**Hand-over note: customer visit, heavy payload six-axis arm**

The customer builds production lines for car-body plants and foundries. They want a floor-standing six-axis arm to fit into their own cells, where it will move car bodies, castings and loaded pallets. They expect to take 300 a year.

**What it must do**
- Carry 600 kg, with the load's centre up to 280 mm beyond the tool flange.
- Reach at least 2.5 m from the swing axis to the wrist centre, and serve stations all round, straight behind included.
- Turn at 70°/s or more on the three main axes and 90°/s or more on the three wrist axes.
- Return to a taught point within ±0.5 mm.
- Hold the full load in any position when power fails.

**What it must fit**
- Tool flange to ISO 9409-1-250-6-M12; their grippers exist already.
- Their floor plates, with eight M20 threads at ±285/±235 mm and ±235/±285 mm from the swing axis.
- A passage 2.0 m wide on the way to the line, with the arm facing along it.
- A mass of 3.2 t at most, for their crane.
- A 400 V three-phase supply, 18 kVA averaged over a cycle. The control cabinet stands apart and isn't part of this job.

**Where it works**
Foundry dust and splashed water: IP54. Lines run in shifts, so a damaged forearm or wrist must be exchangeable with the base still bolted down.

**Our side**
We machine and assemble heavy castings. Our foundry can't pour very thick solid blocks, and we have no gear grinding of our own; a gear shop does that for us.

## Design

## What 600 kg asks of each axis

The load weighs 5.9 kN. Its centre can stand 580 mm from the wrist centre: 300 to the flange and 280 beyond. Bend and roll must each hold 5.9 × 0.58 = 3.4 kN m. With a level forearm of 1,285 mm, the load asks 5.9 × 1.865 = 11.0 kN m about the elbow.

The swing axis carries no weight, only inertia. At full stretch the load's centre is 3.41 m out, so the load alone brings 600 × 3.41² = 7,000 kg m².

## Keeping the forearm's moment off the shoulder

The obvious layout puts the elbow drive at the elbow. The shoulder then holds the load at 1.12 + 1.865 m, or 17.6 kN m, before any of the arm's own weight. The drive itself would add some 170 kg out there.

I choose a parallel link. The elbow motor sits at the shoulder and turns a crank, and a link pulls a lever of the same 520 mm behind the elbow. The shoulder now feels the load as if it hung at the elbow, which is 6.6 kN m. The shoulder and elbow motors face each other across the turret, and the width over their caps is 1,760 mm.

The price is a limited fold. Near its dead centres the link's pull grows without bound, so the controller keeps the angle between lower arm and forearm from 50° to 160°. At 160° the elbow drive's peak of 23.5 kN m gives 23.5 / (0.52 × sin 20°) = 132 kN in the link. A spherical roller bearing between crank and lower arm closes that force, so it doesn't have to pass through both reducers. With the hub's offset and the weights, I size its journal for 160 kN.

Reach at 160° is 410 mm to the shoulder plus 2,422 mm to the wrist centre: 2,832 mm.

## Balancing two axes in two ways

Load, forearm and wrist, about 1,220 kg, ask 1,220 × 9.81 × 1.12 = 13.4 kN m of the shoulder. The lower arm, link and balancers raise that to an estimated 16.9. That is too much for a 12 kN m reducer.

A counterweight that removed 9.6 kN m at 0.8 m would weigh 1.2 t and break the mass limit. Two spring balancers do it for about 225 kg. Each hangs from the elbow axis and pulls on a pin 305 mm above the shoulder axis. With the arm level they give 2 × 18 kN × 0.306 m = 11 kN m. The worst remaining load is about 7.3 kN m.

The elbow needs help too: the wrist alone, some 235 kg, would push it past 12 kN m. Here iron weights on the crank's tail work at every forearm angle. They are cored, since the foundry can't pour them solid, and so they balance less than their outline suggests. The elbow drive carries the difference, 11.7 kN m at worst.

## Six drives from two motor sizes

The main axes each have a 66 N m motor, and the wrist axes each have one of 30 N m. I count three quarters of the geared torque, and never more than the reducer's rating.

| Axis | Ratio | Rated torque | Speed | Motor speed |
|---|---|---|---|---|
| Swing | 220 | 7.0 kN m | 80°/s | 2,940 rpm |
| Shoulder, elbow | 250 | 12 kN m | 80°/s | 3,330 rpm |
| Roll, bend | 177 | 3.9 kN m | 100°/s | 2,950 rpm |
| Turn | 109 | 2.2 kN m | 160°/s | 2,900 rpm |

The swing axis peaks at 17.5 kN m, which brings the stretched-out load to 80°/s in 0.56 s; the arm's own inertia lengthens that. The turn axis holds 600 kg up to 0.37 m off its centre line.

All six reducers are cycloidal units with their own main bearings. They come after the gears, so they divide the gears' play. A play of 0.2 mm at the 69 mm pitch radius of a wrist gear becomes 0.2 / 69 / 131 × 580 = 0.013 mm at the load.

## A wrist driven from behind the elbow

Motors in the wrist would need no long shafts. But three of them weigh 94 kg, and at 1.285 m they would ask another 1.2 kN m of an elbow drive with 0.3 to spare. Behind the elbow they help to balance the forearm.

Three shafts therefore run one inside the other. The outer tube, 60 mm across, drives the roll reducer. The 38 mm tube drives the bend reducer through a bevel pair. The 20 mm bar crosses the bend axis by two bevel pairs and a spur pair to the turn reducer. Needle bearings carry the bar inside the middle tube, and a ball bearing in the wrist's neck steadies both against whirling.

## A full turn with a hard stop

A fixed stop and a striker would take their own width out of the turn. Instead the turret's striker lays a lever over against one of two padded posts. The lever yields from either side, and stops the turret about 1° past 180°.

The swing reducer is hollow. Thirteen cables rise through a 94 mm tube in its centre, and 1.1 m of slack in the base takes the twist. Six motor cables and one for the gripper climb inside the lower arm. Clamps hold both ends of the free loops at shoulder and elbow.

## Iron for the shapes, steel for the pins

The arm is hollow, curved and full of bearing seats. Welded plate would need many seams and stress relief before boring. At 300 a year, patterns and cores suit it better, and castings are our trade. The structure is ductile iron EN-GJS-500-7 and the counterweights are grey iron. Castings mostly get 1.5° of draft, and 3 mm of stock on machined faces.

The forearm is a round tube with a wall of 13 to 14 mm. The load bends it near the elbow with 11.3 kN m, and 11.3 kN m / 388,000 mm³ = 29 MPa. The wrist's 235 kg makes it about 37, and the iron yields at 320. Stiffness rules here, not strength.

Highly loaded pins are 42CrMo4, turned and ground. Gears are 16MnCr5, cut and case-hardened here, then ground or lapped by the gear shop. Brackets, the connector panel and the wrist's long cover are laser-cut, which needs no tooling. Elbow and link turn on paired tapered roller bearings, preloaded by shims under flanges, so that these joints have no play.

## Building it, and taking the forearm off

Base and swing reducer come first, then the turret. Lower arm and crank are pressed together, hoisted between the cheeks, and joined to reducers that slide in from each side. Wrist, forearm and elbow housing are built on a bench and pinned on as one. Link, weights, balancers, swing motor, tool flange and harness follow.

For repair, the three wrist motors come out first, each with its pinion: 108 mm over the teeth, through a 114.3 mm pilot. Eighteen screws then free the forearm. Its gears, 144 mm across, pass the 150 mm pilot of the elbow housing. The wrist doesn't come off alone, because its shafts end in those gears.

## Check against the brief

- **600 kg at 280 mm:** not shown yet. The elbow drive has 12 kN m for 11.7, on estimated masses. Bend and roll have 3.9 for the load's 3.4, to which the wrist's own weight must be added. So the finished parts must be weighed and both sums redone. Castings and screws are still to be load-tested.
- **Reach:** met, 2,832 mm against 2,500.
- **All-round work:** met, ±180°.
- **Speed:** motor speed and ratio give 80°/s and at least 100°/s, but not yet surely under load. With the full load, and a quarter lost on the way, the elbow motor must give 11.7 × 1.4 / 0.75 = 22 kW and the shoulder motor 14 kW. Both exceed their lasting 10.4 kW and draw on the short-time rating for the 2 s of a full stroke. Roll and bend likewise ask about 8 kW of motors that last at 4.5 kW. At 3,350 rpm the main motors also generate 365 of the 400 V. Torque at speed and heating must be worked out from the maker's curves, then tested.
- **Repeatability:** to be tested.
- **Holding without power:** met. The shoulder and elbow brakes each hold 80 N m × 250 = 20 kN m, against 16.9 (even without springs) and 11.7. Roll and bend hold 6.2 kN m against the load's 3.4, turn 3.8 against 2.2.
- **Flange and floor plates:** met. The flange has M12 threads on a 250 mm circle and a 160 mm pilot; the base has eight 24 mm holes at ±285/±235 and ±235/±285 mm.
- **Width:** met, 1,760 mm against 2,000.
- **Mass:** met, 2,800 kg against 3,200.
- **Supply:** 400 V met; the 18 kVA average is to be tested on a real cycle.
- **IP54:** joints have O-rings, gaskets or lip seals; to be tested.
- **Exchange of forearm or wrist:** met, as one unit.

Three weak spots stay open. The elbow drive has only 0.3 kN m in hand; if the weighing uses that up, the crank needs heavier weights. With the arm fully forward the balancer springs see 800 to 830 MPa and stand 32 mm from solid, so they need ground ends, shot peening and presetting. But for hot-coiled springs under changing load EN 13906-1 asks 2 × 0.02 × 9 × 228 = 82 mm of the outer one and about as much of the inner, and the stress swing of 470 MPa has no fatigue sum yet. The springs must be redesigned for both. In the same pose the shoulder's cable loop also bends tightly, to 4 or 5 cable diameters, and must not be shortened. Moving cable usually needs a radius of at least 7.5 diameters, and cracked insulation would bare 400 V to splashed water. Before release the loop must therefore be made that wide, and kept clear of the balancer and counterweight over the whole stroke. The model doesn't have this change yet: it still shows the tight loop.

design.py (build123d, millimetres) builds the pieces and their assembly, and ends with product, the parts list, where each made piece names the folder of its shop programs. Part 1 of 4:

FILE: design.py
"""Six-axis robot for 600 kg, with a parallel link, two spring balancers and a counterweight."""

import math
from collections import defaultdict
from functools import cache
from typing import NamedTuple

from build123d import *


# ---------------------------------------------------------------- axes and pose
SHOULDER_X, SHOULDER_Z = 410, 940
ARM, ELBOW_OFFSET, FOREARM, WRIST = 1120, 250, 1285, 300
CRANK = 520  # the short sides of the parallelogram
LEAN, RISE = 15, 17  # lower arm back from upright, forearm up from level
ANCHOR_X, ANCHOR_Z, BALANCER_Y = 45, 305, 390  # the balancer rods' pins, from the shoulder axis
SWING, BACK, FORWARD, DOWN, UP = 180, -64, 90, -130, 30  # the controller's limits: J1, J2 from upright, J3 from level
FOLDED, OVERRUN = 50, 1  # the least angle between lower arm and forearm; each buffer is met so far past its limit

# ---------------------------------------------------------------- shop sizes
STOCK = 3  # on machined faces of castings
DRAFT = 1.5
LEAD = 0.5  # lead-in chamfer
BREAK = 1  # what the cutter leaves of the bevel that is cast round a machined face
BEVEL = STOCK + BREAK
PLAY, WIDE_PLAY = 0.05, 0.2  # off a pilot's diameter; between two castings
TIGHT = 0.01  # k5 under a bearing, K6 round it (K7 over 100): together they take 0.015 of a C3 clearance of 0.018 or more
GRIP = 0.04  # N7 or P7 in a hub
PRESS, SHRUNK = 0.06, 0.08
END_PLAY = 0.1  # of a shaft between two bearings
SLIP = 0.02  # a keyed hub that goes on by hand
PITCH = {3: 0.5, 4: 0.7, 6: 1, 8: 1.25, 10: 1.5, 12: 1.75, 16: 2, 20: 2.5, 24: 3}
HEAD = {3: (5.5, 2.5), 4: (7, 3), 6: (10, 5), 8: (13, 6), 10: (16, 8), 12: (18, 10), 16: (24, 14), 20: (30, 17)}  # ISO 4762: head, key
KEY, KEY_SUNK, KEY_ROOM, SHORT_KEY, LONG_KEY = 6, 3.5, 2.8, 20, 36  # DIN 6885 A, of a section that the tubes' walls bear
SPLINE_ROOT, SPLINE_D, SPLINE_WIDE, SPLINE_ROOM, RUN_OUT = 16, 20, 6, 0.1, 2  # DIN 5471 16 x 20 x 6; the flanks bear 50 MPa at rated torque, 120 at peak
CORD, GASKET, SQUEEZE, GROOVE = 2, 1, 0.8, 3  # O-rings and flat rubber sit squeezed by a fifth
SHIM = 1  # picked at assembly, to preload tapered bearings or to set a bevel gear
DOWEL, DOWEL_LONG, BUFFER_HIGH = 8, 20, 28
X, Y, Z = Vector(1, 0, 0), Vector(0, 1, 0), Vector(0, 0, 1)
SIDES = (-1, 1)


def plane(normal, x=0, y=0, z=0):
    """A work plane through a point, looking along one of the piece's axes."""
    return Plane((x, y, z), Y if normal.X else X, normal)


def polar(r, angle):
    return r * math.cos(math.radians(angle)), r * math.sin(math.radians(angle))


def radial(r, angle, z):
    """A work plane that looks outward from a round face about Z."""
    return Plane((*polar(r, angle), z), Z, (*polar(1, angle), 0))


def ring(d, count, start=0):
    return [polar(d / 2, start + 360 * k / count) for k in range(count)]


def grid(xs, ys):
    return [(x, y) for x in xs for y in ys]


CENTRE = [(0, 0)]


# ---------------------------------------------------------------- features
def half_section(points):
    """A closed outline (radius, height), ready to be revolved about Z."""
    return Face(Wire.make_polygon([(r, 0, z) for r, z in points]))


def sink(points, at, spots=CENTRE):
    """Takes a revolved shape out of the piece at each spot of a work plane."""
    tool = Solid.revolve(half_section(points), 360, Axis.Z)
    add([at.location * Pos(*spot) * tool for spot in spots], mode=Mode.SUBTRACT)


class Facing(NamedTuple):
    """A round face, cut flat. From behind, a side cutter reaches it past the flange's rim."""
    at: Plane
    d: float
    hole: float = 0
    behind: bool = False

    def cut(self):
        sink([(self.hole / 2, 0), (self.d / 2, 0), (self.d / 2, STOCK + 1), (self.hole / 2, STOCK + 1)], self.at)


class BackFace(NamedTuple):
    """A spot face behind a bore, cut through that bore."""
    at: Plane
    d: float

    def cut(self):
        Facing(self.at, self.d).cut()


class Pad(NamedTuple):
    """An oblong face, cut flat."""
    at: Plane
    length: float
    width: float

    def cut(self):
        with BuildSketch(self.at) as face:
            RectangleRounded(self.length, self.width, 10)
        extrude(face.sketch, STOCK + 1, mode=Mode.SUBTRACT)


class Seat(NamedTuple):
    """A close bore with a lead-in, opened from a cored hole or from the solid."""
    at: Plane
    d: float
    depth: float
    cored: float = 0

    def cut(self):
        r = self.d / 2
        sink([(0, LEAD), (r + 2 * LEAD, LEAD), (r, -LEAD), (r, -self.depth), (0, -self.depth)], self.at)


class Spigot(NamedTuple):
    """An outside pilot with a lead-in."""
    at: Plane
    d: float
    depth: float

    def cut(self):
        r = self.d / 2
        sink([(r - 2 * LEAD, LEAD), (r + 20, LEAD), (r + 20, -self.depth), (r, -self.depth), (r, -LEAD)], self.at)


class Groove(NamedTuple):
    """An O-ring's groove in a face; d is its mean diameter."""
    at: Plane
    d: float

    def cut(self):
        inner, outer = (self.d - GROOVE) / 2, (self.d + GROOVE) / 2
        sink([(inner, 0.2), (outer, 0.2), (outer, -SQUEEZE * CORD), (inner, -SQUEEZE * CORD)], self.at)


class Gland(NamedTuple):
    """An O-ring's groove round a pilot (way 1) or in a bore (way -1)."""
    d: float
    z: float
    way: int = 1

    @property
    def at(self):
        return plane(Z, z=self.z)

    def cut(self):
        floor, mouth = self.d / 2 - self.way * SQUEEZE * CORD, self.d / 2 + self.way * 0.2
        sink([(floor, -GROOVE / 2), (mouth, -GROOVE / 2), (mouth, GROOVE / 2), (floor, GROOVE / 2)], self.at)


class Holes(NamedTuple):
    """Through holes; head is the diameter and depth of a counterbore or spot face."""
    at: Plane
    spots: list
    d: float
    depth: float
    head: tuple = (0, 0)

    def cut(self):
        r, (wide, deep) = self.d / 2, self.head
        mouth = [(wide / 2, STOCK), (wide / 2, -deep), (r, -deep)] if wide else [(r, STOCK)]
        sink([(0, STOCK), *mouth, (r, -self.depth - 1), (0, -self.depth - 1)], self.at, self.spots)


class Taps(NamedTuple):
    """Tapped holes, drilled three pitches deeper or as deep as given; head is a spot face."""
    at: Plane
    spots: list
    m: int
    depth: float
    through: float = 0
    head: tuple = (0, 0)

    @property
    def drill(self):
        return self.m - PITCH[self.m], self.through or self.depth + 3 * PITCH[self.m]

    def cut(self):
        r, (core, drilled), (wide, deep) = self.m / 2, self.drill, self.head
        mouth = [(0, STOCK), (wide / 2, STOCK), (wide / 2, -deep), (r, -deep)] if wide else [(0, 1), (r, 1)]
        point = [(core / 2, -self.depth), (core / 2, -drilled), (0, -drilled - core / 2 * math.tan(math.radians(20)))]
        sink([*mouth, (r, -self.depth), *point], self.at, self.spots)

    def threads(self):
        ends = [[list(self.at.from_local_coords((*spot, -z))) for z in (self.head[1], self.depth)] for spot in self.spots]
        return [{"male": False, "d": self.m, "pitch": PITCH[self.m], "from": a, "to": b} for a, b in ends]


class Dowels(NamedTuple):
    """Blind reamed holes for dowel pins."""
    at: Plane
    spots: list
    depth: float = DOWEL_LONG / 2

    @property
    def drill(self):
        return DOWEL - 0.3, self.depth + 2

    def cut(self):
        r, (core, drilled) = DOWEL / 2, self.drill
        point = [(core / 2, -self.depth), (core / 2, -drilled), (0, -drilled - core / 2 * math.tan(math.radians(20)))]
        sink([(0, 1), (r, 1), (r, -self.depth), *point], self.at, self.spots)


class Mark(NamedTuple):
    """A drilled witness mark. Two of them line up across a joint at its zero."""
    at: Plane
    d: float = 3
    depth: float = 2.5

    def cut(self):
        r = self.d / 2
        sink([(0, 1), (r, 1), (r, r * math.tan(math.radians(31)) - self.depth), (0, -self.depth)], self.at)


class Splines(NamedTuple):
    """Four straight splines, from a shaft's end to where they run out."""
    end: float
    run_out: float

    def cut(self):
        with BuildSketch(Plane.XY.offset(self.end)) as gaps:
            Circle(SPLINE_D / 2 + 1)
            Circle(SPLINE_ROOT / 2 - SPLINE_ROOM, mode=Mode.SUBTRACT)
            for angle in (0, 90):
                Rectangle(2 * SPLINE_D, SPLINE_WIDE - PLAY, angle, mode=Mode.SUBTRACT)
        extrude(gaps.sketch, self.run_out - self.end, Z, mode=Mode.SUBTRACT)


class SplineWays(NamedTuple):
    """The four ways of a splined hub."""
    start: float
    end: float

    def cut(self):
        with BuildSketch(Plane.XY.offset(self.start)) as ways:
            for angle in (0, 90):
                Rectangle(SPLINE_D + 2 * SPLINE_ROOM, SPLINE_WIDE, angle)
        extrude(ways.sketch, self.end - self.start, mode=Mode.SUBTRACT)


class Keyseat(NamedTuple):
    """A closed seat for a parallel key, on the +X side of a shaft that lies along Z."""
    shaft: float
    middle: float
    length: float

    @property
    def floor(self):
        return Plane((self.shaft / 2 - KEY_SUNK, 0, self.middle), Z, X)

    def cut(self):
        with BuildSketch(self.floor) as slot:
            SlotOverall(self.length, KEY)
        extrude(slot.sketch, KEY, mode=Mode.SUBTRACT)


class Keyway(NamedTuple):
    """A keyway on the +X side of a hub's bore."""
    bore: float
    start: float
    end: float
    width: float = KEY
    room: float = KEY_ROOM

    def cut(self):
        with BuildSketch(Plane.XY.offset(self.start)) as way:
            Rectangle(self.bore / 2 + self.room, self.width, align=(Align.MIN, Align.CENTER))
        extrude(way.sketch, self.end - self.start, mode=Mode.SUBTRACT)


def gap_flank(module, teeth, backlash, count):
    """One involute flank of the tooth gap that lies on +X, from the root to just past the tip."""
    pitch = module * teeth / 2
    base, root, tip = pitch * math.cos(math.radians(20)), pitch - 1.25 * module, pitch + 1.1 * module
    involute = lambda r: math.tan(math.acos(base / r)) - math.acos(base / r) if r > base else 0
    half = lambda r: (math.pi * module / 2 + backlash) / (2 * pitch) - involute(pitch) + involute(r)
    foot = max(base, root + 0.2 * module)
    return [polar(r, math.degrees(half(r))) for r in (root, *(foot + (tip - foot) * k / (count - 1) for k in range(count)))]


def gap_outline(flank):
    """The closed outline of a tooth gap, from the points of its +Y flank."""
    other = [(x, -y, z) for x, y, z in flank]
    curve = lambda p: Edge.make_three_point_arc(*p) if len(p) == 3 else Edge.make_spline(p)
    return Wire([Edge.make_line(other[0], flank[0]), Edge.make_line(*flank[:2]), curve(flank[1:]),
                 Edge.make_line(flank[-1], other[-1]), curve(other[:0:-1]), Edge.make_line(other[1], other[0])])


class Teeth(NamedTuple):
    """Spur teeth of 20 degrees, one of them on +X."""
    module: float
    count: int
    start: float
    end: float
    backlash: float = 0.1

    def cut(self):
        flank = [(x, y, self.start - 0.2) for x, y in gap_flank(self.module, self.count, self.backlash, 3)]
        gap = Solid.extrude(Face(gap_outline(flank)), Z * (self.end - self.start + 0.4))
        add([Rot(0, 0, 360 * (k + 0.5) / self.count) * gap for k in range(self.count)], mode=Mode.SUBTRACT)


class MitreTeeth(NamedTuple):
    """Straight bevel teeth on a 45 degree cone whose apex is the origin, one of them toward +X."""
    module: float
    count: int
    front: float
    backlash: float = 0.15

    def on_back_cone(self, above):
        """Radius and height of a point so far above the pitch circle."""
        return self.module * self.count / 2 + above / math.sqrt(2), self.module * self.count / 2 - above / math.sqrt(2)

    def blank(self):
        (tip, heel), (rim, back) = self.on_back_cone(self.module), self.on_back_cone(-1.7 * self.module)
        return self.front, (2 * tip * self.front / heel, heel, 2 * tip), (2 * tip, back, 2 * rim)

    def flank(self, count=6):
        virtual = self.count * math.sqrt(2)
        laid = [(self.on_back_cone(x - self.module * virtual / 2), y) for x, y in gap_flank(self.module, virtual, self.backlash, count)]
        return [(r, y, z) for (r, z), y in laid]

    def cut(self):
        gap = Solid.make_loft([gap_outline([tuple(size * v for v in p) for p in self.flank()]) for size in (0.6, 1.1)], True)
        add([Rot(0, 0, 360 * (k + 0.5) / self.count) * gap for k in range(self.count)], mode=Mode.SUBTRACT)


def contour(steps, way=1, lead=LEAD):
    """Points (radius, height) of a stepped outside (way 1) or bore (way -1), its standing corners chamfered, but for screw holes.
    steps: the first height, then (diameter, height that it runs to), with a second diameter on a cone."""
    z, points, runs = steps[0], [], steps[1:]
    for k, (d, top, *cone) in enumerate(runs):
        stands = lambda j: lead and d > 19.5 * (way < 0) and not cone and (not 0 <= j < len(runs) or way * (d - runs[j][0]) > 4 * lead)
        r = d / 2
        points += [(r - way * lead, z), (r, z + lead)] if stands(k - 1) else [(r, z)]
        points += [(r, top - lead), (r - way * lead, top)] if stands(k + 1) else [(cone[0] / 2 if cone else r, top)]
        z = top
    return [p for k, p in enumerate(points) if k == 0 or math.dist(p, points[k - 1]) > 1e-6]


def spun(steps, way=1, lead=LEAD):
    """The half sections between the axis and a stepped contour."""
    runs = [[]]
    for r, z in contour(steps, way, lead):
        runs[-1].append((r, z)) if r else runs.append([])
    return [half_section([(0, run[0][1]), *run, (0, run[-1][1])]) for run in runs if run]


def grown(steps, gap=PLAY):
    """The room in which a stepped shaft turns."""
    runs = steps[1:]
    tops = [top + (gap if k + 1 == len(runs) or d > runs[k + 1][0] else -gap) for k, (d, top) in enumerate(runs)]
    return steps[0] - gap, *((d + 2 * gap, top) for (d, _), top in zip(runs, tops))


class Round(NamedTuple):
    """A turned piece: its outside, its bore, and what is cut into it afterwards."""
    outside: tuple
    inside: tuple = ()
    cuts: tuple = ()


def turned(piece):
    with BuildPart() as part:
        revolve(spun(piece.outside), Axis.Z)
        if piece.inside:
            revolve(spun(piece.inside, -1), Axis.Z, mode=Mode.SUBTRACT)
        for feature in piece.cuts:
            feature.cut()
    return part.part


def machined(skin, core, cuts):
    """A casting: its skin, less its core, less what the mill takes."""
    with BuildPart() as part:
        add(skin)
        if core:
            add(core, mode=Mode.SUBTRACT)
        for feature in cuts:
            feature.cut()
    return part.part


# ---------------------------------------------------------------- cast forms
def belt(circles, inset=0.0):
    """The outline that runs anticlockwise round circles (x, y, radius); a negative radius makes a hollow corner."""
    circles = [(Vector(x, y), r - inset) for x, y, r in circles]
    ways = [math.atan2((b - a).Y, (b - a).X) - math.acos((p - q) / (b - a).length) for (a, p), (b, q) in zip(circles, circles[1:] + circles[:1])]
    on = lambda k, angle: circles[k % len(circles)][0] + Vector(math.cos(angle), math.sin(angle)) * circles[k % len(circles)][1]
    edges = []
    for k, (_, r) in enumerate(circles):
        sweep = (ways[k] - ways[k - 1]) % math.copysign(2 * math.pi, r)
        edges += [Edge.make_three_point_arc(*(on(k, ways[k - 1] + sweep * f) for f in (0, 0.5, 1))), Edge.make_line(on(k, ways[k]), on(k + 1, ways[k]))]
    return Wire(edges)


def oblong(x0, x1, y0, y1, r):
    return [(x0 + r, y0 + r, r), (x1 - r, y0 + r, r), (x1 - r, y1 - r, r), (x0 + r, y1 - r, r)]


def swung(circles, angle):
    """An outline turned anticlockwise about the origin."""
    return [(*tuple(Vector(x, y).rotate(Axis.Z, angle))[:2], r) for x, y, r in circles]


def slab(circles, heights, edge=0, at=Plane.XY, draft=DRAFT):
    """A drafted block on an outline: widest at the first of two heights or the middle one of three, its far edges rounded."""
    widest = heights[len(heights) - 2]
    solid = Solid.make_loft([at.offset(h) * belt(circles, abs(h - widest) * math.tan(math.radians(draft))) for h in heights], True)
    rims = [e for e in solid.edges() for h in heights if h != widest and abs(at.to_local_coords(e.center()).Z - h) < 1e-3]
    return solid.fillet(edge, rims) if edge else solid


def barrel(points, at=Plane.XY):
    """A solid of revolution through (radius, height) or (radius, height, fillet), closed to the axis."""
    face = half_section([(0, points[0][1]), *(p[:2] for p in points), (0, points[-1][1])])
    for r, z, *radius in points:
        if radius:
            face = face.fillet_2d(radius[0], [face.vertices().sort_by_distance((r, 0, z))[0]])
    return at.location * Solid.revolve(face, 360, Axis.Z)


def boss(d, foot, top, at=Plane.XY, draft=2):
    """A drafted round pad, d across at its top."""
    return barrel([(d / 2 + abs(top - foot) * math.tan(math.radians(draft)), foot), (d / 2, top)], at)


def plug(d, start, end, at=Plane.XY):
    return boss(d, start, end, at, 0)


def bevelled(solid, *ways):
    """A cast pad with a bevel round each face that looks one of these ways, so that facing leaves no square edge."""
    for way in ways:
        solid = solid.chamfer(BEVEL, None, solid.faces().sort_by(Axis((0, 0, 0), way))[-1].outer_wire().edges())
    return solid


def section(row, axes):
    """The outline of a row (along, from, to, low, high, fullness), from round at 2 to nearly square at 7.
    Both halves lean in from the parting by the draft."""
    s, a0, a1, low, high, fullness = row
    middle, mid = (a0 + a1) / 2, 0 if axes.islower() else (low + high) / 2
    place = lambda *v: Vector(*(v[axes.lower().index(name)] for name in "xyz"))
    pull, quarters = 2.4 * (0.5 ** (1 / fullness) - 0.5), []
    for k, (side, top) in enumerate(((a1, high), (a0, high), (a0, low), (a1, low))):
        corner = place(s, side - math.copysign(abs(top - mid) * math.tan(math.radians(DRAFT)), side - middle), top)
        flank, crown = ([end + (corner - end) * pull * share for share in (0, 0.65, 1)] for end in (place(s, side, mid), place(s, middle, top)))
        quarters.append(Edge.make_bezier(*(flank + crown[::-1])[::(-1) ** k]))
    return Wire(quarters)


def even(rows, count):
    """Rows at even steps, on curves that pass through the given ones and never overshoot them."""
    steps = [math.hypot(b[0] - a[0], max(abs(v - u) for u, v in zip(a[1:5], b[1:5]))) for a, b in zip(rows, rows[1:])]
    rates = [[(v - u) / h for u, v in zip(a, b)] for a, b, h in zip(rows, rows[1:], steps)]
    slopes = [rates[0], *([2 * p * q / (p + q) if p * q > 0 else 0 for p, q in zip(a, b)] for a, b in zip(rates, rates[1:])), rates[-1]]
    out = []
    for i in range(count):
        s, k = i * sum(steps) / (count - 1), 0
        while k < len(steps) - 1 and s > steps[k]:
            s, k = s - steps[k], k + 1
        t, h = s / steps[k], steps[k]
        out.append([(1 + 2 * t) * (1 - t) ** 2 * a + t * (1 - t) ** 2 * h * p + t * t * (3 - 2 * t) * b + t * t * (t - 1) * h * q
                    for a, b, p, q in zip(rows[k], rows[k + 1], slopes[k], slopes[k + 1])])
    return out


def lofted(rows, axes, count=20):
    """A smooth body through rows. axes names the piece's axes along, across and high; in capitals the widest line
    follows the rows' middle, else it lies at height 0."""
    return Solid.make_loft([section(row, axes) for row in even(rows, count)])


def room(rows, at, wall, corner):
    """The core that leaves a wall inside a lofted body; the plane's axes run across, high and along."""
    return Solid.make_loft([at.offset(s) * belt(oblong(a0, a1, low, high, corner + wall), wall) for s, a0, a1, low, high, *_ in rows], True)


def blend(builder, solid, radius):
    """Joins a solid to the piece, with a fillet along the seam."""
    before = builder.part
    add(solid)
    fillet(new_edges(before, solid, combined=builder.part), radius)


SIDE = Plane.XZ  # side views: x to the right, z up; its heights run toward -y
ALONG_X, ALONG_Y = plane(X), plane(Y)

# ---------------------------------------------------------------- motors: 176 flange, 200 circle, 114.3 pilot, 35 shaft
MOTOR_SQUARE, MOTOR_FLANGE, MOTOR_PILOT, MOTOR_SHAFT, MOTOR_REACH = 176, 18, 114.3, 35, 60
MAIN_MOTOR, WRIST_MOTOR, MOTOR_NOSE = 345, 285, 10  # lengths of the cases and of the pilot
MOTOR_BOLTS = ring(200, 4, 45)
MOTOR_HOLES = Holes(plane(Z, z=MOTOR_FLANGE), MOTOR_BOLTS, 13.5, MOTOR_FLANGE)
MOTOR_SHAFT_TAP = Taps(plane(-Z, z=-MOTOR_REACH), CENTRE, 8, 19)
MOTOR_GLAND = Gland(MOTOR_PILOT, -5)
MOTOR_OUTLINE = oblong(*[way * MOTOR_SQUARE / 2 for way in SIDES * 2], 25)
SOCKET_REACH, POWER_SOCKET, SIGNAL_SOCKET = 128, 75, 22  # from the axis; from the case's end


def motor_seat(at, wall):
    return Seat(at, MOTOR_PILOT, wall, MOTOR_PILOT - 2 * STOCK), Taps(at, MOTOR_BOLTS, 12, 26)


# ---------------------------------------------------------------- base
BASE_HALF, BASE_FOOT, BASE_TOP, BASE_DECK, BASE_REAR, BASE_PARTING = 325, 38, 200, 150, -490, 6
PANEL_AT, PANEL_SHEET = plane(-X, BASE_REAR, 0, 100), 4
PANEL_OUTLINE, PANEL_WINDOW = oblong(-182, 182, -79, 79, 10), oblong(-158, 158, -55, 55, 12)
PANEL_BOLTS = grid((-170, -57, 57, 170), (-68, 68))
SWITCH_X, SWITCH_Y, GUARD_Y = -455, 45, -45
SWITCH_BOLTS, GUARD_BOLTS = grid([0], (-29, 29)), grid([0], (-45, -27))
BASE_EARTH = (SWITCH_X, -18)
SWING_PILOT, SWING_BOLTS = 490, ring(535, 24, 7.5)
FLOOR_HOLES = Holes(plane(Z, z=BASE_FOOT), [(a * x, b * y) for a, b in grid(SIDES, SIDES) for x, y in ((285, 235), (235, 285))], 24, BASE_FOOT, (44, 3))
# The swing stop is a lever that the turret's striker lays over against a padded post, so that J1 makes a full turn
LEVER_X, LEVER_LONG, LEVER_HUB, LEVER_NOSE, LEVER_THICK, LEVER_SWING = -390, 84, 30, 14, 20, 35
POST_D, POST_SUNK, POST_PAD = 36, 8, 56
LEVER_FLANK = LEVER_SWING - math.degrees(math.asin((LEVER_HUB - LEVER_NOSE) / LEVER_LONG))
POST = Vector(LEVER_X, 0) + Vector(*polar(54, LEVER_FLANK)) + Vector(*polar(LEVER_HUB + POST_PAD / 2, LEVER_FLANK + 90))
POST_SPOTS = [(LEVER_X, 0), (POST.X, -POST.Y), (POST.X, POST.Y)]
STOP_POST = Round((-POST_SUNK, (POST_D - PLAY, LEVER_THICK + 1.2), (46, 36)), (-POST_SUNK, (17.5, 20), (26, 36)))
BASE_CUTS = (
    *(Facing(plane(-Z, x, y), 140) for x, y in grid((-257, 257), (-257, 257))),
    Facing(plane(Z, z=BASE_TOP), 616, 476), Seat(plane(Z, z=BASE_TOP), SWING_PILOT, BASE_TOP - BASE_DECK + 1, SWING_PILOT - 2 * STOCK),
    Taps(plane(Z, z=BASE_TOP), SWING_BOLTS, 16, 30), FLOOR_HOLES,
    Pad(plane(Z, SWITCH_X, -10, BASE_TOP), 60, 220), Holes(plane(Z, SWITCH_X, SWITCH_Y, BASE_TOP), CENTRE, 11, 32),
    Taps(plane(Z, SWITCH_X, SWITCH_Y, BASE_TOP), SWITCH_BOLTS, 6, 14), Taps(plane(Z, SWITCH_X, GUARD_Y, BASE_TOP), GUARD_BOLTS, 6, 14),
    Taps(plane(Z, z=BASE_TOP), [BASE_EARTH], 6, 17), Pad(plane(Z, -360, 0, BASE_TOP), 140, 228),
    *(Seat(plane(Z, *spot, BASE_TOP), POST_D, POST_SUNK) for spot in POST_SPOTS), Taps(plane(Z, z=BASE_TOP - POST_SUNK), POST_SPOTS, 16, 26),
    Pad(PANEL_AT, 384, 176), Taps(PANEL_AT, PANEL_BOLTS, 6, 15))
GUARD_SHEET, GUARD_WIDE, GUARD_HIGH, GUARD_FOOT, GUARD_ROOF, GUARD_BEND = 4, 36, 125, 56, 120, 5
POWER_PLUG, SIGNAL_PLUG, PLUG_DEEP = 130, 103, 22  # bulkhead housings 24 B and 16 B: screws at 130 and 103 x 32, cut-outs 18 shorter x 35
CELL_BOLTS, BOARD_BOLTS = grid((-42, 42), (-42, 42)), grid((-24, 24), (-35, 35))
PLUGS = [("Panel socket", POWER_PLUG, Pos(-88, 26, PANEL_SHEET)), ("Panel socket", POWER_PLUG, Pos(-88, -26, PANEL_SHEET)),
         ("Signal socket", SIGNAL_PLUG, Pos(12, 0, PANEL_SHEET) * Rot(0, 0, 90))]  # J1 to J3, J4 to J6, signals
PLUG_HOLES = {size: Holes(plane(Z, z=4), grid((-size / 2, size / 2), (-16, 16)), 4.5, 4) for size in (POWER_PLUG, SIGNAL_PLUG)}
CELL_SPOT, EARTH_SPOT = (105, 0), (46, -20)  # on the panel; the board stands behind the cells
PLUG_BACK = BASE_REAR - SQUEEZE * GASKET - PANEL_SHEET + PLUG_DEEP
BOX_WALL, BOX_PORT, HARNESS_BORE = 318, 90, 94  # the wall that shuts the connector box, and the height of its grommet
BOARD_WIDE, BOARD_HIGH, BOARD_THICK, BOARD_STAND, POST_STUD, POST_THREAD = 58, 80, 1.6, 16, 3.5, 9
PANEL_POSTS = Taps(plane(Z, *CELL_SPOT, PANEL_SHEET), BOARD_BOLTS, 3, 6)
PANEL_TAPS = (*(Taps(Plane(at), PLUG_HOLES[size].spots, 4, 6) for _, size, at in PLUGS), Taps(plane(Z, *CELL_SPOT, PANEL_SHEET), CELL_BOLTS, 4, 6), PANEL_POSTS)
PANEL_HOLES = Holes(plane(Z, z=PANEL_SHEET), PANEL_BOLTS, 7, PANEL_SHEET)
EARTH_HOLE, TOOTHED_WASHER = Holes(plane(Z, z=PANEL_SHEET), [EARTH_SPOT], 6.6, PANEL_SHEET), 0.7
CELL_HOLES = Holes(plane(Z, z=4), CELL_BOLTS, 4.5, 4)
SWITCH_HOLES, GUARD_HOLES = Holes(plane(Z, z=6), SWITCH_BOLTS, 6.6, 6), Holes(plane(Z, z=GUARD_SHEET), GUARD_BOLTS, 6.6, GUARD_SHEET)
BOARD_HOLES = Holes(plane(Z, z=BOARD_THICK), BOARD_BOLTS, 3.2, BOARD_THICK)

# ---------------------------------------------------------------- turret
TABLE_UNDER, TABLE_TOP, DOME_TOP, SHELF = 272, 330, 372, 615
CHEEK_IN, CHEEK_OUT, CHEEK_FACE, CHEEK_R, CHEEK_BORE = 260, 320, 325, 300, 446
MODULE, PINION_TEETH, SWING_TEETH, WRIST_TEETH, SIDE_TEETH, TURN_TEETH = 3, 34, 96, 46, 32, 56
SWING_MOTOR = plane(Z, 0, -MODULE * (PINION_TEETH + SWING_TEETH) / 2, 480)
TABLE_PILOT, TABLE_SEAT = 440, 280
TABLE_HOLES = Holes(plane(Z, z=TABLE_TOP), [polar(190, a) for a in range(-30, 200, 15)], 17.5, TABLE_TOP - TABLE_SEAT, (26, 15))
CHEEK_BOLTS = ring(486, 18, 6)
CHEEK_OUTLINE = [(135, 405, 40), (286, 455, 90), (SHOULDER_X, SHOULDER_Z, CHEEK_R)]
TROUGH_OUTLINE = [(20, 420, 20), (290, 440, 40), (430, 590, 12), (457, SHELF - 10, -10), (800, SHELF + 10, 10), (800, 1400, 10), (20, 1400, 20)]
CABLE_PORT, CABLE_PORT_D, LEG_IN = (195, 625), 70, 285  # in each cheek
STOP_X, STOP_Y, STOP_SEAT, STOP_Z = 480, 95, SHELF - 2, 650  # J2's stop block on the shelf, and the height of its buffers
STOP_THICK, STOP_WIDE, STOP_HIGH, STOP_BOLTS = 60, 160, 70, grid([0], (-60, 60))
STOP_HOLES = Holes(plane(Z, z=STOP_HIGH), STOP_BOLTS, 17.5, STOP_HIGH, (26, 34))
STOP_BUFFERS = [Taps(plane(X * side, side * STOP_THICK / 2, 0, STOP_Z - STOP_SEAT), grid((-25, 25), [0]), 10, 23) for side in SIDES]
CRANK_BUFFER = Taps(plane(Z, -258, 0, 437), CENTRE, 10, 27, head=(50, 3))  # the crank comes down on it past J3's upper limit
STRIKER_IN, STRIKER_OUT, STRIKER_WIDE, STRIKER_BAR, STRIKER_TOOTH, STRIKER_HIGH = 292, 327, 96, 28, 32, 68
STRIKER_HOLES = Holes(plane(-Z, z=TABLE_UNDER - STRIKER_BAR), grid([304], (-32, 32)), 17.5, STRIKER_BAR)
STAND_SPOT, STAND_WIDE, STAND_FOOT, STAND_HIGH, STAND_ROOF = (-60, 240, TABLE_TOP - 2), 110, 50, 260, 124  # holds the wrist's cables
STAND_AT, STAND_HOLES = Plane(STAND_SPOT, -X, Z), Holes(plane(Z, z=GUARD_SHEET), grid((-35, 0, 35), [-32]), 7, GUARD_SHEET)
FORK_PADS, FORK_PAD_FACE = ((135, 290, 420, 535), (365, 470, 590, 635)), CHEEK_OUT + 4  # for the fork pockets that carry it in transport
FORK_PAD_BOLTS = [((x0 + x1) / 2 + step, top - 22) for x0, x1, _, top in FORK_PADS for step in (-30, 0, 30)]
TURRET_NIPPLES = Taps(plane(-Y, 0, -295, 386), [(-35, 0), (25, 0)], 6, 12, 42, (18, 3))  # grease inlet and vent; the outlet is on the reducer's case
PINION_SEAT = (112, 134)  # the swing pinion's own bearing, from the motor's face
TUBE_GROOVE = Groove(plane(Z, z=DOME_TOP), 118)
DOG_BOLTS, DOG_DROP, DOG_SHEET = [polar(306, a) for a in (-18, 18)], 20, 5
DOG_HOLES = Holes(plane(-Z), DOG_BOLTS, 9, DOG_SHEET)
TUBE_BOLTS = ring(132, 4, 45)
CHEEKS = [plane(Y * side, SHOULDER_X, side * CHEEK_FACE, SHOULDER_Z) for side in SIDES]
ANCHORS = [plane(Y * side, SHOULDER_X + ANCHOR_X, side * CHEEK_FACE, SHOULDER_Z + ANCHOR_Z) for side in SIDES]
ANCHOR_BACK = CHEEK_IN + STOCK
TURRET_MARKS = (Mark(radial(324, -90, 284)), *(Mark(plane(-Y * side, SHOULDER_X + 232, side * CHEEK_IN, SHOULDER_Z)) for side in SIDES))
TURRET_CUTS = (
    Facing(plane(-Z, z=TABLE_UNDER), 656, 426), Facing(plane(-Z, z=TABLE_SEAT), TABLE_PILOT - 8, 296),
    Seat(plane(-Z, z=TABLE_UNDER), TABLE_PILOT, TABLE_SEAT - TABLE_UNDER, TABLE_PILOT - 2 * STOCK),
    Taps(plane(-Z, z=TABLE_UNDER), DOG_BOLTS, 8, 14), Taps(plane(-Z, z=TABLE_UNDER), STRIKER_HOLES.spots, 16, 26), TABLE_HOLES, CRANK_BUFFER,
    Pad(plane(Z, STOP_X, STOP_Y, STOP_SEAT), STOP_THICK + 20, STOP_WIDE + 10), Taps(plane(Z, STOP_X, STOP_Y, STOP_SEAT), STOP_BOLTS, 16, 28),
    Pad(STAND_AT.shift_origin(STAND_AT.origin + Y * 24), STAND_WIDE + 20, 62), Taps(STAND_AT, STAND_HOLES.spots, 6, 14),
    Facing(SWING_MOTOR, 236, 100), *motor_seat(SWING_MOTOR, 40), Seat(SWING_MOTOR.offset(4 - PINION_SEAT[0]), 110 - TIGHT, 29, 104),
    Facing(plane(Z, z=DOME_TOP), 164, 96), Seat(plane(Z, z=DOME_TOP), 110, 29, 104), Taps(plane(Z, z=DOME_TOP), TUBE_BOLTS, 6, 12), TUBE_GROOVE,
    *(cut for at in CHEEKS for cut in (Facing(at, 540, 430), Seat(at, CHEEK_BORE, 66, CHEEK_BORE - 2 * STOCK), Taps(at, CHEEK_BOLTS, 16, 34, 66))),
    *(cut for at in ANCHORS for cut in (Facing(at, 104), Seat(at, 60, 66), BackFace(plane(-at.z_dir, *at.offset(ANCHOR_BACK - CHEEK_FACE).origin), 86))),
    *(Taps(plane(Y * side, y=side * FORK_PAD_FACE), [(x, -side * z) for x, z in FORK_PAD_BOLTS], 12, 20) for side in SIDES), TURRET_NIPPLES)
LANES = {"J1": (7, 6), "J2": (1, 0), "J3": (9, 10), "J4": (5, 4), "J5": (3, 8), "J6": (11, 2)}  # power, signals
POWER_CABLE, SIGNAL_CABLE, GROMMET = 15, 8, 24
TUBE_LANES = [(spot, POWER_CABLE if k % 2 else SIGNAL_CABLE) for k, spot in enumerate([*ring(62, 12), (0, 0)])]
PORT_LANES = [(spot, POWER_CABLE if spot[1] > 0 else SIGNAL_CABLE) for spot in [*grid((-19, 0, 19), (10, -10)), (0, -24)]]
CHEEK_LANES = [((10, 0), POWER_CABLE), ((-10, 0), SIGNAL_CABLE)]
CLAMP_SQUARE, CLAMP_FLANGE, CLAMP_BOLTS = 100, 6, grid((-41, 41), (-41, 41))
CLAMP_HOLES = Holes(plane(Z, z=CLAMP_FLANGE), CLAMP_BOLTS, 6.6, CLAMP_FLANGE)
TUBE_HOLES = Holes(plane(Z, z=DOME_TOP + 6), TUBE_BOLTS, 6.6, 6)
CABLE_TUBE = Round((135, (110 - PLAY, DOME_TOP), (148, DOME_TOP + 6)), (135, (HARNESS_BORE, DOME_TOP + 6)), (TUBE_HOLES,))

# ---------------------------------------------------------------- shoulder; heights run outward from the middle plane, a plate's from its cheek's face
HUB_FACE, HUB_R, HUB_PILOT, HUB_BOLTS = 235, 222, 380, ring(410, 24, 7.5)
CARRIER_D, CARRIER_FACE, PLATE_BOSS, CASE_ROOM = 350, 340, 170, 396
CARRIER_BOLTS = [polar(r, group + a) for group in (0, 120, 240) for r, row in ((158, (-21, -10.5, 0, 10.5, 21)), (133, (-18, -6, 6, 18))) for a in row]
PLATE_RIM = Holes(plane(Z, z=20), CHEEK_BOLTS, 17.5, 20)
PLATE_GROUPS = Holes(plane(Z, z=56), CARRIER_BOLTS, 17.5, 41, (25, 3))
PLATE_NIPPLE = Taps(plane(Z, z=56), [polar(155, a) for a in (60, -60)], 6, 12, 46, (18, 3))  # grease inlet and outlet
GREASE_WAYS = [Facing(plane(-Z, *polar(141, a), CARRIER_FACE - CHEEK_FACE + STOCK), 40) for a in (60, -60)]  # from them to the spur gears
PLATE_CUTS = (
    Facing(plane(-Z, z=-15), 462, 384), Spigot(plane(-Z, z=-15), CHEEK_BORE - WIDE_PLAY, 15), Facing(plane(-Z), 534, 470),
    Seat(plane(-Z, z=-15), CASE_ROOM, 18, CASE_ROOM - 2 * STOCK), Facing(plane(-Z, z=3), CASE_ROOM - 4, 336),
    Seat(plane(-Z, z=3), CARRIER_D, 12, CARRIER_D - 10), Facing(plane(-Z, z=CARRIER_FACE - CHEEK_FACE), CARRIER_D - 4, 100), *GREASE_WAYS,
    Facing(plane(Z, z=20), 534, 440), Facing(plane(Z, z=PLATE_BOSS), 236, 100), *motor_seat(plane(Z, z=PLATE_BOSS), 50), PLATE_RIM, PLATE_GROUPS, PLATE_NIPPLE)


def hub_cuts(side):
    at = plane(Y * side, y=side * HUB_FACE)
    return Facing(at, 2 * HUB_R + 10, 366), Seat(at, HUB_PILOT, 13, HUB_PILOT - 2 * STOCK), Taps(at, HUB_BOLTS, 12, 24, 44)


# ---------------------------------------------------------------- lower arm: rows are height, y from, y to, back, front, fullness
ARM_ROWS = [(0, -30, 200, -135, 135, 4), (150, -42, 200, -120, 165, 5), (270, -135, 192, -98, 188, 6), (350, -170, 182, -86, 197, 7), (520, -192, 192, -76, 205, 7),
            (710, -222, 222, -74, 200, 7), (930, -242, 242, -82, 174, 7), (1050, -245, 245, -94, 143, 7), (1120, -245, 245, -100, 112, 7),
            (1170, -245, 245, -87, 88, 7), (1203, -244, 244, -56, 56, 7), (1218, -242, 242, -20, 20, 7)]
ARM_WALL, FORK_GAP, EAR_FACE = 18, 180, 255
ARM_PORTS, PORT_FACES, PORT_Y, PORT_D = (290, 540), (-106, -82), 120, 90  # cable ways in the back
PORT_SEATS = [plane(-X, x, PORT_Y, z) for x, z in zip(PORT_FACES, ARM_PORTS)]
# Two lugs, drawn about the shoulder axis as each lies flat on its pair of J2's buffers, 290 from that axis
REAR_TIP, FRONT_TIP = (STOP_X - SHOULDER_X + side * (STOP_THICK / 2 + BUFFER_HIGH) for side in SIDES)
LUG_HALF, LUG_END = 52, STOP_Z - SHOULDER_Z - 10
REAR_LUG = swung([(REAR_TIP - 14, LUG_END, 14), (REAR_TIP - 20, -110, 20), (REAR_TIP - 58, -110, 20), (REAR_TIP - 22, LUG_END, 14)], BACK - OVERRUN)
FRONT_LUG = swung([(FRONT_TIP + 10, LUG_END, 10), (FRONT_TIP + 60, LUG_END, 10), (FRONT_TIP + 140, -150, 20), (FRONT_TIP + 20, -120, 20)], FORWARD + OVERRUN)
LUG_POCKET = swung([(FRONT_TIP + 42, -225, 14), (FRONT_TIP + 70, -225, 14), (FRONT_TIP + 120, -125, 14), (FRONT_TIP + 42, -110, 14)], FORWARD + OVERRUN)
REAR_POCKET = swung([(REAR_TIP - 29, -215, 10), (REAR_TIP - 39, -105, 18)], BACK - OVERRUN)
ROOT_POCKET = [(-72, 70, 18), (106, 70, 18), (104, 134, 18), (0, 178, 18), (-66, 158, 18)]  # evens the wall where the arm runs into its flange
FOLD_SEAT, FOLD_Y, FOLD_Z = -104, -75, 300  # two buffers on the back take the crank's horn when the forearm folds too far
FOLD_BUFFERS = Taps(plane(-X, FOLD_SEAT, FOLD_Y, FOLD_Z), grid([0], (-25, 25)), 10, 23)
FOLD_HOLLOW, FOLD_HOLLOW_R = (-140, -90, 175), 80  # keeps the crank's body off the arm's corner while those buffers give
STRETCH_BUFFER = Taps(plane(-X, -76, -64, 628), CENTRE, 10, 33, head=(50, 10))  # takes the elbow's lever short of the link's dead centre
ARM_RAMP, RAMP_HALF = [(-136, ARM - 561, 20), (13, ARM - 122, 20), (-136, ARM - 90, 20)], 148  # the elbow's lever lies in it at full reach
TRUNNION_BOLTS = ring(134, 6)
ARM_EARS = [plane(Y * side, 0, side * EAR_FACE, ARM) for side in SIDES]
HUB_END, CRANK_END = -40, -52
HUB_BEARING, JOURNAL_SOCKET = 40, 80  # the link's force passes from crank to lower arm through a spherical roller bearing and its journal
ARM_CUTS = (*hub_cuts(1), Facing(plane(-Y, y=HUB_END), 190, 110), Seat(plane(-Y, y=HUB_END), 140 - TIGHT, HUB_BEARING, 122),
            *(cut for at in ARM_EARS for cut in (Facing(at, 178, 86), Seat(at, 100, 77, 94), Taps(at, TRUNNION_BOLTS, 10, 25))),
            *(cut for at in PORT_SEATS for cut in (Pad(at, CLAMP_SQUARE + 14, CLAMP_SQUARE + 14), Taps(at, CLAMP_BOLTS, 6, 12))),
            Pad(FOLD_BUFFERS.at, 66, 116), FOLD_BUFFERS, STRETCH_BUFFER)
TRUNNION_HOLES = Holes(plane(Z, z=275), TRUNNION_BOLTS, 11, 20, (18, 11))
EYE_HALF, EYE_BEARING = 38, 40
EYE_IN, EYE_OUT = BALANCER_Y - EYE_BEARING / 2, BALANCER_Y + EYE_BEARING / 2
PIN_TAP = Taps(plane(Z, z=EYE_OUT - 0.5), CENTRE, 12, 29)
EYE_JOURNAL = ((60, EYE_IN), (50 + TIGHT, EYE_OUT - 0.5))
TRUNNION = Round((130, (80 + TIGHT, 156.25), (100 - SLIP, EAR_FACE + SHIM), (164, 275), (76, 345), *EYE_JOURNAL), (), (PIN_TAP, TRUNNION_HOLES))
ANCHOR_TAP = Taps(plane(-Z, z=ANCHOR_BACK + 1), CENTRE, 12, 31)
ANCHOR_PIN = Round((ANCHOR_BACK + 1, (60 + SHRUNK, CHEEK_FACE), (86, 349), *EYE_JOURNAL), (), (PIN_TAP, ANCHOR_TAP))
ANCHOR_CAP = Round((0, (80, 12)), (0, (13.5, 12)))  # draws the pin's collar onto the cheek
EYE_CAP = Round((EYE_OUT, (60, 429), (84, 438)), (EYE_OUT, (13.5, 425), (19.5, 438)))
JOURNAL_ENDS = (CRANK_END - JOURNAL_SOCKET, HUB_END + HUB_BEARING)
CRANK_JOURNAL = Round((JOURNAL_ENDS[0], (80 + PRESS, CRANK_END), (88, HUB_END), (80 + GRIP, JOURNAL_ENDS[1])), (JOURNAL_ENDS[0], (40, JOURNAL_ENDS[1])))  # n6 under its bearing

# ---------------------------------------------------------------- crank, weights, link: crank rows are x, z from, z to, y from, y to, fullness
CRANK_ROWS = [(-965, 70, 185, -78, 78, 5), (-840, -50, 200, -80, 80, 7), (-700, -112, 150, -80, 80, 7), (-CRANK, -112, 105, -80, 80, 7), (-420, -108, 100, -81, 76, 6),
              (-340, -104, 100, -96, 50, 5), (-250, -104, 104, -145, -20, 4), (-170, -110, 110, -185, -58, 4), (0, -116, 116, -205, -70, 4)]
CLEVIS_GAP, CLEVIS_FACE, LINK_HALF = 48, 85, 42
LINK_PIN_BOLTS = ring(78, 4, 45)
WEIGHT_BACK, WEIGHT_SIDE = 92, 330
WEIGHT_INNER = [(-768, -70, 26), (-752, 184, 26), (-948, 188, 22), (-994, 170, -12), (-1046, 128, 28)]
WEIGHT_OUTER = [(-852, -8, 22), (-846, 183, 22), (-943, 185, 20), (-992, 168, -16), (-1044, 127, 23)]
WEIGHT_BOLTS = [(-862, 160), (-862, 20), (-935, 125)]
WEIGHT_SEAT = [(x, z, 24) for x, z in (WEIGHT_BOLTS[1], (-795, 0), (-795, 145), WEIGHT_BOLTS[0], WEIGHT_BOLTS[2])]
WEIGHT_POCKET = ((142, [(-823, 18), (-816, 144), (-935, 140), (-960, 116)]), (276, [(-874, 58), (-869, 141), (-930, 138), (-950, 113)]))  # keeps the iron from sinking
WEIGHT_MOUTH = (-855, 90)
HORN_FACE = FOLD_SEAT - BUFFER_HIGH
HORN = [*swung([(HORN_FACE - 14, FOLD_Z - 90, 14), (HORN_FACE - 14, FOLD_Z + 44, 14)], 90 + OVERRUN - FOLDED), (-385, 60, 14)]


def clevis_cuts(side):
    at = plane(Y * side, -CRANK, side * CLEVIS_FACE)
    return Facing(at, 116), Seat(at, 60, CLEVIS_FACE - CLEVIS_GAP + 1), Taps(at, LINK_PIN_BOLTS, 8, 15)


def weight_spots(side):
    return [(x, -side * z) for x, z in WEIGHT_BOLTS]


def weight_cuts(side):
    return (Pad(plane(-Y * side, -865, side * CLEVIS_FACE, 80), 210, 230),
            Holes(plane(Y * side, y=side * WEIGHT_SIDE), weight_spots(side), 22, WEIGHT_SIDE - CLEVIS_FACE, (33, 32)),
            Taps(plane(Z, -905, side * 195, 209), CENTRE, 10, 28, head=(50, 4)))  # for a bumper


CRANK_CUTS = (*hub_cuts(-1), Facing(plane(Y, y=CRANK_END), 132, 60), Seat(plane(Y, y=CRANK_END), 80, JOURNAL_SOCKET + 2, 74), *clevis_cuts(-1), *clevis_cuts(1),
              *(cut for side in SIDES for cut in (Pad(plane(Y * side, -865, side * CLEVIS_FACE, 80), 210, 230), Taps(plane(Y * side, y=side * CLEVIS_FACE), weight_spots(side), 20, 31, 40))))
LINK_ROWS = [(z, bow - deep / 2, bow + deep / 2, -29, 29, 4) for z, bow, deep in
             ((45, -2, 64), (120, -12, 84), (250, -52, 100), (430, -100, 106), (560, -113, 106), (690, -103, 106), (870, -57, 100), (1000, -14, 88), (1075, -2, 64))]
LINK_CUTS = tuple(cut for side in SIDES for z in (0, ARM) for at in [plane(Y * side, 0, side * LINK_HALF, z)] for cut in (Facing(at, 132, 70), Seat(at, 90 - PRESS, 32, 78)))
LINK_PIN_HOLES = Holes(plane(Z, z=93), LINK_PIN_BOLTS, 9.5, 8)
# One pin passes both bearings and both cheeks; a flanged sleeve carries its far end, and the shim under that flange sets the preload.
# The cones slide onto the pin (g6, with anti-fretting paste), so that the shim can move them, and are clamped between its shoulder and the sleeve.
CONE_FACE, PIN_END = 31.75, 45
LINK_PIN = Round((-92, (PIN_END - SLIP, -30), (50 - SLIP, CONE_FACE), (60 - SLIP, CLEVIS_FACE), (96, 93)), (), (LINK_PIN_HOLES,))
LINK_SLEEVE = Round((CONE_FACE, (60 - SLIP, CLEVIS_FACE + SHIM), (96, 93)), (CONE_FACE, (PIN_END, 93)), (LINK_PIN_HOLES,))

# ---------------------------------------------------------------- balancers: the can hangs from its eye, the rod stands on its own
CAN_D, CAN_TOP, CAN_MOUTH, CAN_BORE, ROD_D, ROD_EYE_NECK, PISTON_Z = 280, -88, -690, 232, 40, 85, 673
CAN_BOLTS, SPRING_PILOT = ring(256, 12, 15), 142
EYE_CUTS = (Facing(plane(Y, y=EYE_HALF), 120, 60), Seat(plane(Y, y=EYE_HALF), 80 - 2 * TIGHT, EYE_HALF + EYE_BEARING / 2, 70))
CAN_BOSSES = Taps(plane(X, CAN_D / 2 + 14), [(0, -220), (0, -570)], 8, 12, head=(18, 2))  # for eye bolts
CAN_CUTS = (Facing(plane(-Z, z=CAN_MOUTH), CAN_D + 10, 218), Seat(plane(-Z, z=CAN_MOUTH), CAN_BORE, 42, CAN_BORE - 2 * STOCK), Taps(plane(-Z, z=CAN_MOUTH), CAN_BOLTS, 10, 20),
            *EYE_CUTS, CAN_BOSSES)
ROD_EYE_TAP = Taps(plane(Z, z=ROD_EYE_NECK), CENTRE, 24, 31, 37)
ROD_EYE_CUTS = (*EYE_CUTS, Facing(plane(Z, z=ROD_EYE_NECK), 68), ROD_EYE_TAP)
END_HOLES = Holes(plane(-Z, z=CAN_MOUTH - 25), CAN_BOLTS, 11, 25, (18, 11))
END_PLATE = Round((CAN_MOUTH - 25, (CAN_D, CAN_MOUTH), (CAN_BORE - WIDE_PLAY, CAN_MOUTH + 6), (SPRING_PILOT, CAN_MOUTH + 14)), (CAN_MOUTH - 25, (60, CAN_MOUTH + 14)), (END_HOLES,))
BUSH = 30
GUIDE_TUBE = Round((0, (60 + PRESS, 39), (68, 170)), (0, (46, BUSH), (42, 170 - BUSH), (46, 170)))
ROD_THREADS = ((ROD_EYE_NECK - 27, ROD_EYE_NECK - 6), (PISTON_Z + 6, PISTON_Z + 27))
ROD_FLATS = tuple(Pad(plane(X * side, side * 18, 0, ROD_EYE_NECK - 5), 50, 32) for side in SIDES)  # for a spanner of 36
ROD = Round((ROD_THREADS[0][0], (24, ROD_THREADS[0][1]), (19.5, ROD_EYE_NECK), (ROD_D, PISTON_Z), (19.5, ROD_THREADS[1][0]), (24, ROD_THREADS[1][1])), (), ROD_FLATS)
PISTON_TAP = Taps(plane(Z, z=28), CENTRE, 24, 35)
PISTON_HOLES = Holes(plane(Z, z=28), ring(100, 2), 12, 28)  # for a pin spanner
PISTON = Round((0, (SPRING_PILOT, 8), (186, 12), (226, 28)), (), (PISTON_TAP, PISTON_HOLES))
BALANCER = Vector(*polar(ARM, 90 + LEAN)) - Vector(ANCHOR_X, ANCHOR_Z)  # from eye to eye
SPRING_ROOM = PISTON_Z - (BALANCER.length + CAN_MOUTH + 6)


class Coil(NamedTuple):
    outer: float
    wire: float
    turns: float
    free: float
    fitted: float
    hand: str


# 51CrV4, ends ground, shot-peened and preset: 8 to 18 kN the pair; the stress swings by 310 MPa out to 70 degrees, by 470 over the whole stroke
OUTER_SPRING, INNER_SPRING = Coil(228, 20, 9, 800, SPRING_ROOM + 12, "right"), Coil(176, 16, 11.5, 780, SPRING_ROOM + 8, "left")

# ---------------------------------------------------------------- elbow housing and forearm, from the elbow axis
CASE_REAR, ROOT_FACE, ROOT_PILOT, ROOT_END, NOSE_FACE, ELBOW_HALF, BRACKET_Y = -320, -110, 150, -180, 885, 172, -208
WRIST_MOTOR_SPOTS = ring(MODULE * (PINION_TEETH + WRIST_TEETH), 3, 90)  # roll, bend, turn
WRIST_MOTORS = [plane(-X, CASE_REAR, y, ELBOW_OFFSET + z) for y, z in WRIST_MOTOR_SPOTS]
CASE_OUTLINE = [(-166, -118, 34), (0, -122, 34), (166, -118, 34), (166, 2, 34), (60, 180, 34), (0, 182, 34), (-60, 180, 34), (-166, 2, 34)]

ROOT_BOLTS, NOSE_BOLTS, NOSE_PILOT = ring(270, 18), ring(284, 16), 200
BRACKET_BOLTS, BRACKET_SHEET = grid((-290, -230), (150, 235)), 4
BRACKET_OUTLINE = [(-296, 112, 14), (-212, 124, 14), (-206, 330, 14), (-236, 388, 14), (-378, 278, 14)]
BRACKET_HOLES = Holes(plane(Z, z=BRACKET_SHEET), BRACKET_BOLTS, 7, BRACKET_SHEET)
TOOL_SOCKET = (-342, 283)  # for the gripper's signals
ELBOW_BUFFER = Taps(plane(X, 122), CENTRE, 10, 27, head=(50, 3))  # for a bumper; the crank's horn ends the fold
ELBOW_NIPPLE = Taps(plane(X, -190, 0, ELBOW_OFFSET), [(0, 172), (165, -55)], 6, 11, 20, (18, 2))  # grease inlet and outlet
ROOT_AT = plane(X, ROOT_FACE, 0, ELBOW_OFFSET)
ROOT_GROOVE = Groove(ROOT_AT, 200)
HOLDER_AT, HOLDER_WIDE, HOLDER_FOOT, HOLDER_HIGH, HOLDER_EYE = Plane((-260, -BRACKET_Y, 250), -X, Y), 110, 112, 122, 68  # holds the harness
HOLDER_HOLES = Holes(plane(Z, z=GUARD_SHEET), grid((-30, 30), (-40, -100)), 7, GUARD_SHEET)
HOLDER_TAPS = Taps(plane(Y, 0, GUARD_SHEET / 2, HOLDER_EYE), CLAMP_BOLTS, 6, 6)
STAND_TAPS = HOLDER_TAPS._replace(at=plane(Z, 0, HOLDER_EYE, STAND_HIGH))
ELBOW_CUTS = (
    *(cut for side in SIDES for at in [plane(Y * side, y=side * ELBOW_HALF)] for cut in (Facing(at, 204, 116), Seat(at, 140 - PRESS, 44, 124), *clevis_cuts(side))),
    Pad(plane(-Y, -260, BRACKET_Y, 192), 104, 130), Taps(plane(-Y, y=BRACKET_Y), BRACKET_BOLTS, 6, 14),
    Pad(plane(Y, -260, -BRACKET_Y, 192), 104, 130), Taps(HOLDER_AT, HOLDER_HOLES.spots, 6, 14),
    Facing(ROOT_AT, 310, 136), Seat(ROOT_AT, ROOT_PILOT, 40, ROOT_PILOT - 2 * STOCK), Taps(ROOT_AT, ROOT_BOLTS, 12, 22), ROOT_GROOVE, ELBOW_BUFFER, ELBOW_NIPPLE,
    Pad(plane(-X, CASE_REAR, 0, 280), 400, 372), *(cut for at in WRIST_MOTORS for cut in motor_seat(at, 21)))
ROOT_HOLES = Holes(plane(Z, z=ROOT_FACE + 22), ROOT_BOLTS, 13.5, 22)
FOREARM_PADS, PAD_TOP = (65, 210, 690), 120
FOREARM_DRAIN = Taps(plane(-X, -99, 0, 800), CENTRE, 16, 19)  # shows whether grease has passed the seals
FOREARM_CUTS = (
    Facing(plane(-Z, z=ROOT_END), 166, 86), Spigot(plane(-Z, z=ROOT_END), ROOT_PILOT - 2 * PLAY, ROOT_FACE - ROOT_END), Facing(plane(-Z, z=ROOT_FACE), 312, 180),
    Seat(plane(-Z, z=ROOT_END), 105 - TIGHT, 32, 96), Facing(ROOT_HOLES.at, 312, 246, behind=True), ROOT_HOLES._replace(at=plane(-Z, z=ROOT_FACE)),
    Facing(plane(Z, z=NOSE_FACE), 320, 160), Seat(plane(Z, z=NOSE_FACE), NOSE_PILOT, 11, 170), Taps(plane(Z, z=NOSE_FACE), NOSE_BOLTS, 10, 21),
    Taps(plane(Y, y=PAD_TOP), [(0, -x) for x in FOREARM_PADS], 10, 18, head=(25, 2)))

# ---------------------------------------------------------------- wrist, from its centre
WRIST_REAR, WRIST_PILOT, WRIST_BOLTS, TONGUE_HALF, TONGUE_R, BEND_RANGE = -320, 250, ring(224, 16, 11.25), 70, 103, 122
NECK_ROWS = [(-270, -97, 97, -97, 97, 2), (-250, -75, 75, -80, 80, 2), (-222, -60, 60, -69, 69, 2.3), (-150, -59, 59, -66, 66, 2.6), (-60, -59, 59, -64, 64, 2.6)]
BEND_BOLTS = [polar(86, group + a) for group in (60, 180, 300) for a in range(-30, 31, 15)]
WRIST_HOLES = Holes(plane(X, WRIST_REAR + 55), WRIST_BOLTS, 13.5, 50)
NOSE_PLUG = Taps(plane(X, TONGUE_R), CENTRE, 16, 20, 32)  # a driver reaches the turn shaft's screw through it
BEND_OUTLET = Taps(plane(-Z, z=1 - TONGUE_R), CENTRE, 16, 20, 32)  # J5's grease leaves here, past the reducer and the bevel gears
ROLL_ZERO, SLEEVE_FLANGE = 101.25, 96  # J4's marks lie between two screws
WRIST_MARKS = (Mark(Plane(ALONG_X.location * radial(135, ROLL_ZERO, WRIST_REAR + 8).location)), Mark(plane(Z, 0, -62, TONGUE_R - 1.5)))
WRIST_CUTS = (
    Facing(plane(-X, WRIST_REAR), 280, 80), Seat(plane(-X, WRIST_REAR), WRIST_PILOT, 5, 86), Seat(plane(-X, -124), 80 - TIGHT, 44, 72),
    Seat(plane(-X, WRIST_REAR + 5), SLEEVE_FLANGE, 13, 88),
    Facing(WRIST_HOLES.at, 280, 202, behind=True), WRIST_HOLES._replace(at=plane(-X, WRIST_REAR + 5)),
    Facing(plane(-Y, y=-TONGUE_HALF), 212, 106), Seat(plane(-Y, y=-TONGUE_HALF), 120, 20, 114), Taps(plane(-Y, y=-TONGUE_HALF), BEND_BOLTS, 12, 22),
    Facing(plane(Y, y=TONGUE_HALF), 212, 60), Seat(plane(Y, y=TONGUE_HALF), 75, 15, 69), NOSE_PLUG)
RING_FACE, RING_PILOT, RING_BOLTS, COVER_UNDER, COVER_TOP = 118, 240, ring(272, 12, 15), 150, 192
HEAD_FACE, HEAD_PILOT, HEAD_BOLTS = 175, 230, ring(266, 12)[1:]
SIDE_Y, SIDE_FLOOR, SIDE_FACE, SIDE_SHEET = MODULE * (SIDE_TEETH + TURN_TEETH) / 2, 100, 187, 6
SIDE_OUTLINE = [(0, 0, 95), (156, -77, 18), (156, 77, 18)]
COVER_OUTLINE, SIDE_WINDOW = [(x, y, r - 3) for x, y, r in SIDE_OUTLINE], [(0, 0, 70), (153, -60, 10), (153, 60, 10)]
SIDE_BOLTS = [*(polar(81, a) for a in range(90, 271, 45)), *grid((50, 100, 150), (-81, 81))]
SIDE_HOLES = Holes(plane(Z, z=SIDE_SHEET), SIDE_BOLTS, 6.6, SIDE_SHEET)
BLOCK_START, BLOCK_END, BLOCK_WIDE, BLOCK_BOLTS = 44, 129, 96, grid((64, 112), (-36, 36))
BLOCK_HIGH, BLOCK_DOWELS = 2 * (SIDE_Y - SIDE_FLOOR), Dowels(plane(Y, y=SIDE_FLOOR), grid([84], (-36, 36)))
BLOCK_HOLES = Holes(plane(Y, y=SIDE_FLOOR + BLOCK_HIGH), BLOCK_BOLTS, 9, BLOCK_HIGH, (15, 42))
BLOCK_CUTS = (Seat(plane(-X, BLOCK_START, SIDE_Y), 47 - TIGHT, 14), Seat(plane(-X, BLOCK_START + 14, SIDE_Y), 40, 30),
              Seat(plane(X, BLOCK_END, SIDE_Y), 47 - TIGHT, 14.5), Seat(plane(X, BLOCK_END - 14.5, SIDE_Y), 40, 30),  # the bevel's bearing alone locates the shaft
              Pad(plane(-Y, 87, SIDE_FLOOR), 100, 110), Dowels(plane(-Y, y=SIDE_FLOOR), BLOCK_DOWELS.spots, DOWEL_LONG / 2 + 1), BLOCK_HOLES)
SIDE_NIPPLE = Taps(plane(Z, z=SIDE_SHEET), CENTRE, 6, 8)  # J6's grease goes in here, past the gears, and leaves at the reducer
FORK_MARK = Mark(plane(Y, 0, -TONGUE_HALF - 4, 128))
FORK_CUTS = (
    Facing(plane(-Y, y=-RING_FACE), 306, 226), Seat(plane(-Y, y=-RING_FACE), RING_PILOT, 44, RING_PILOT - 2 * STOCK), Taps(plane(-Y, y=-RING_FACE), RING_BOLTS, 12, 20),
    Pad(plane(Y, 40, SIDE_FACE), 280, 200), Taps(plane(Y, y=SIDE_FACE), SIDE_BOLTS, 6, 13), Pad(plane(Y, 87, SIDE_FLOOR), 100, 110),
    Taps(plane(Y, y=SIDE_FLOOR), BLOCK_BOLTS, 8, 16), BLOCK_DOWELS, Seat(plane(Y, y=SIDE_FLOOR + STOCK), 105 - TIGHT, 29, 96),
    Facing(plane(X, HEAD_FACE), 298, 170), Seat(plane(X, HEAD_FACE), HEAD_PILOT, 5.5, 176), Taps(plane(X, HEAD_FACE), HEAD_BOLTS, 10, 24))
COVER_HOLES = Holes(plane(Z, z=COVER_TOP + 2), RING_BOLTS, 13.5, COVER_TOP + 2 - COVER_UNDER, (20, 2))
COVER_NIPPLE = Taps(plane(Z, z=COVER_TOP + 2), CENTRE, 6, 11, 17, (18, 2))
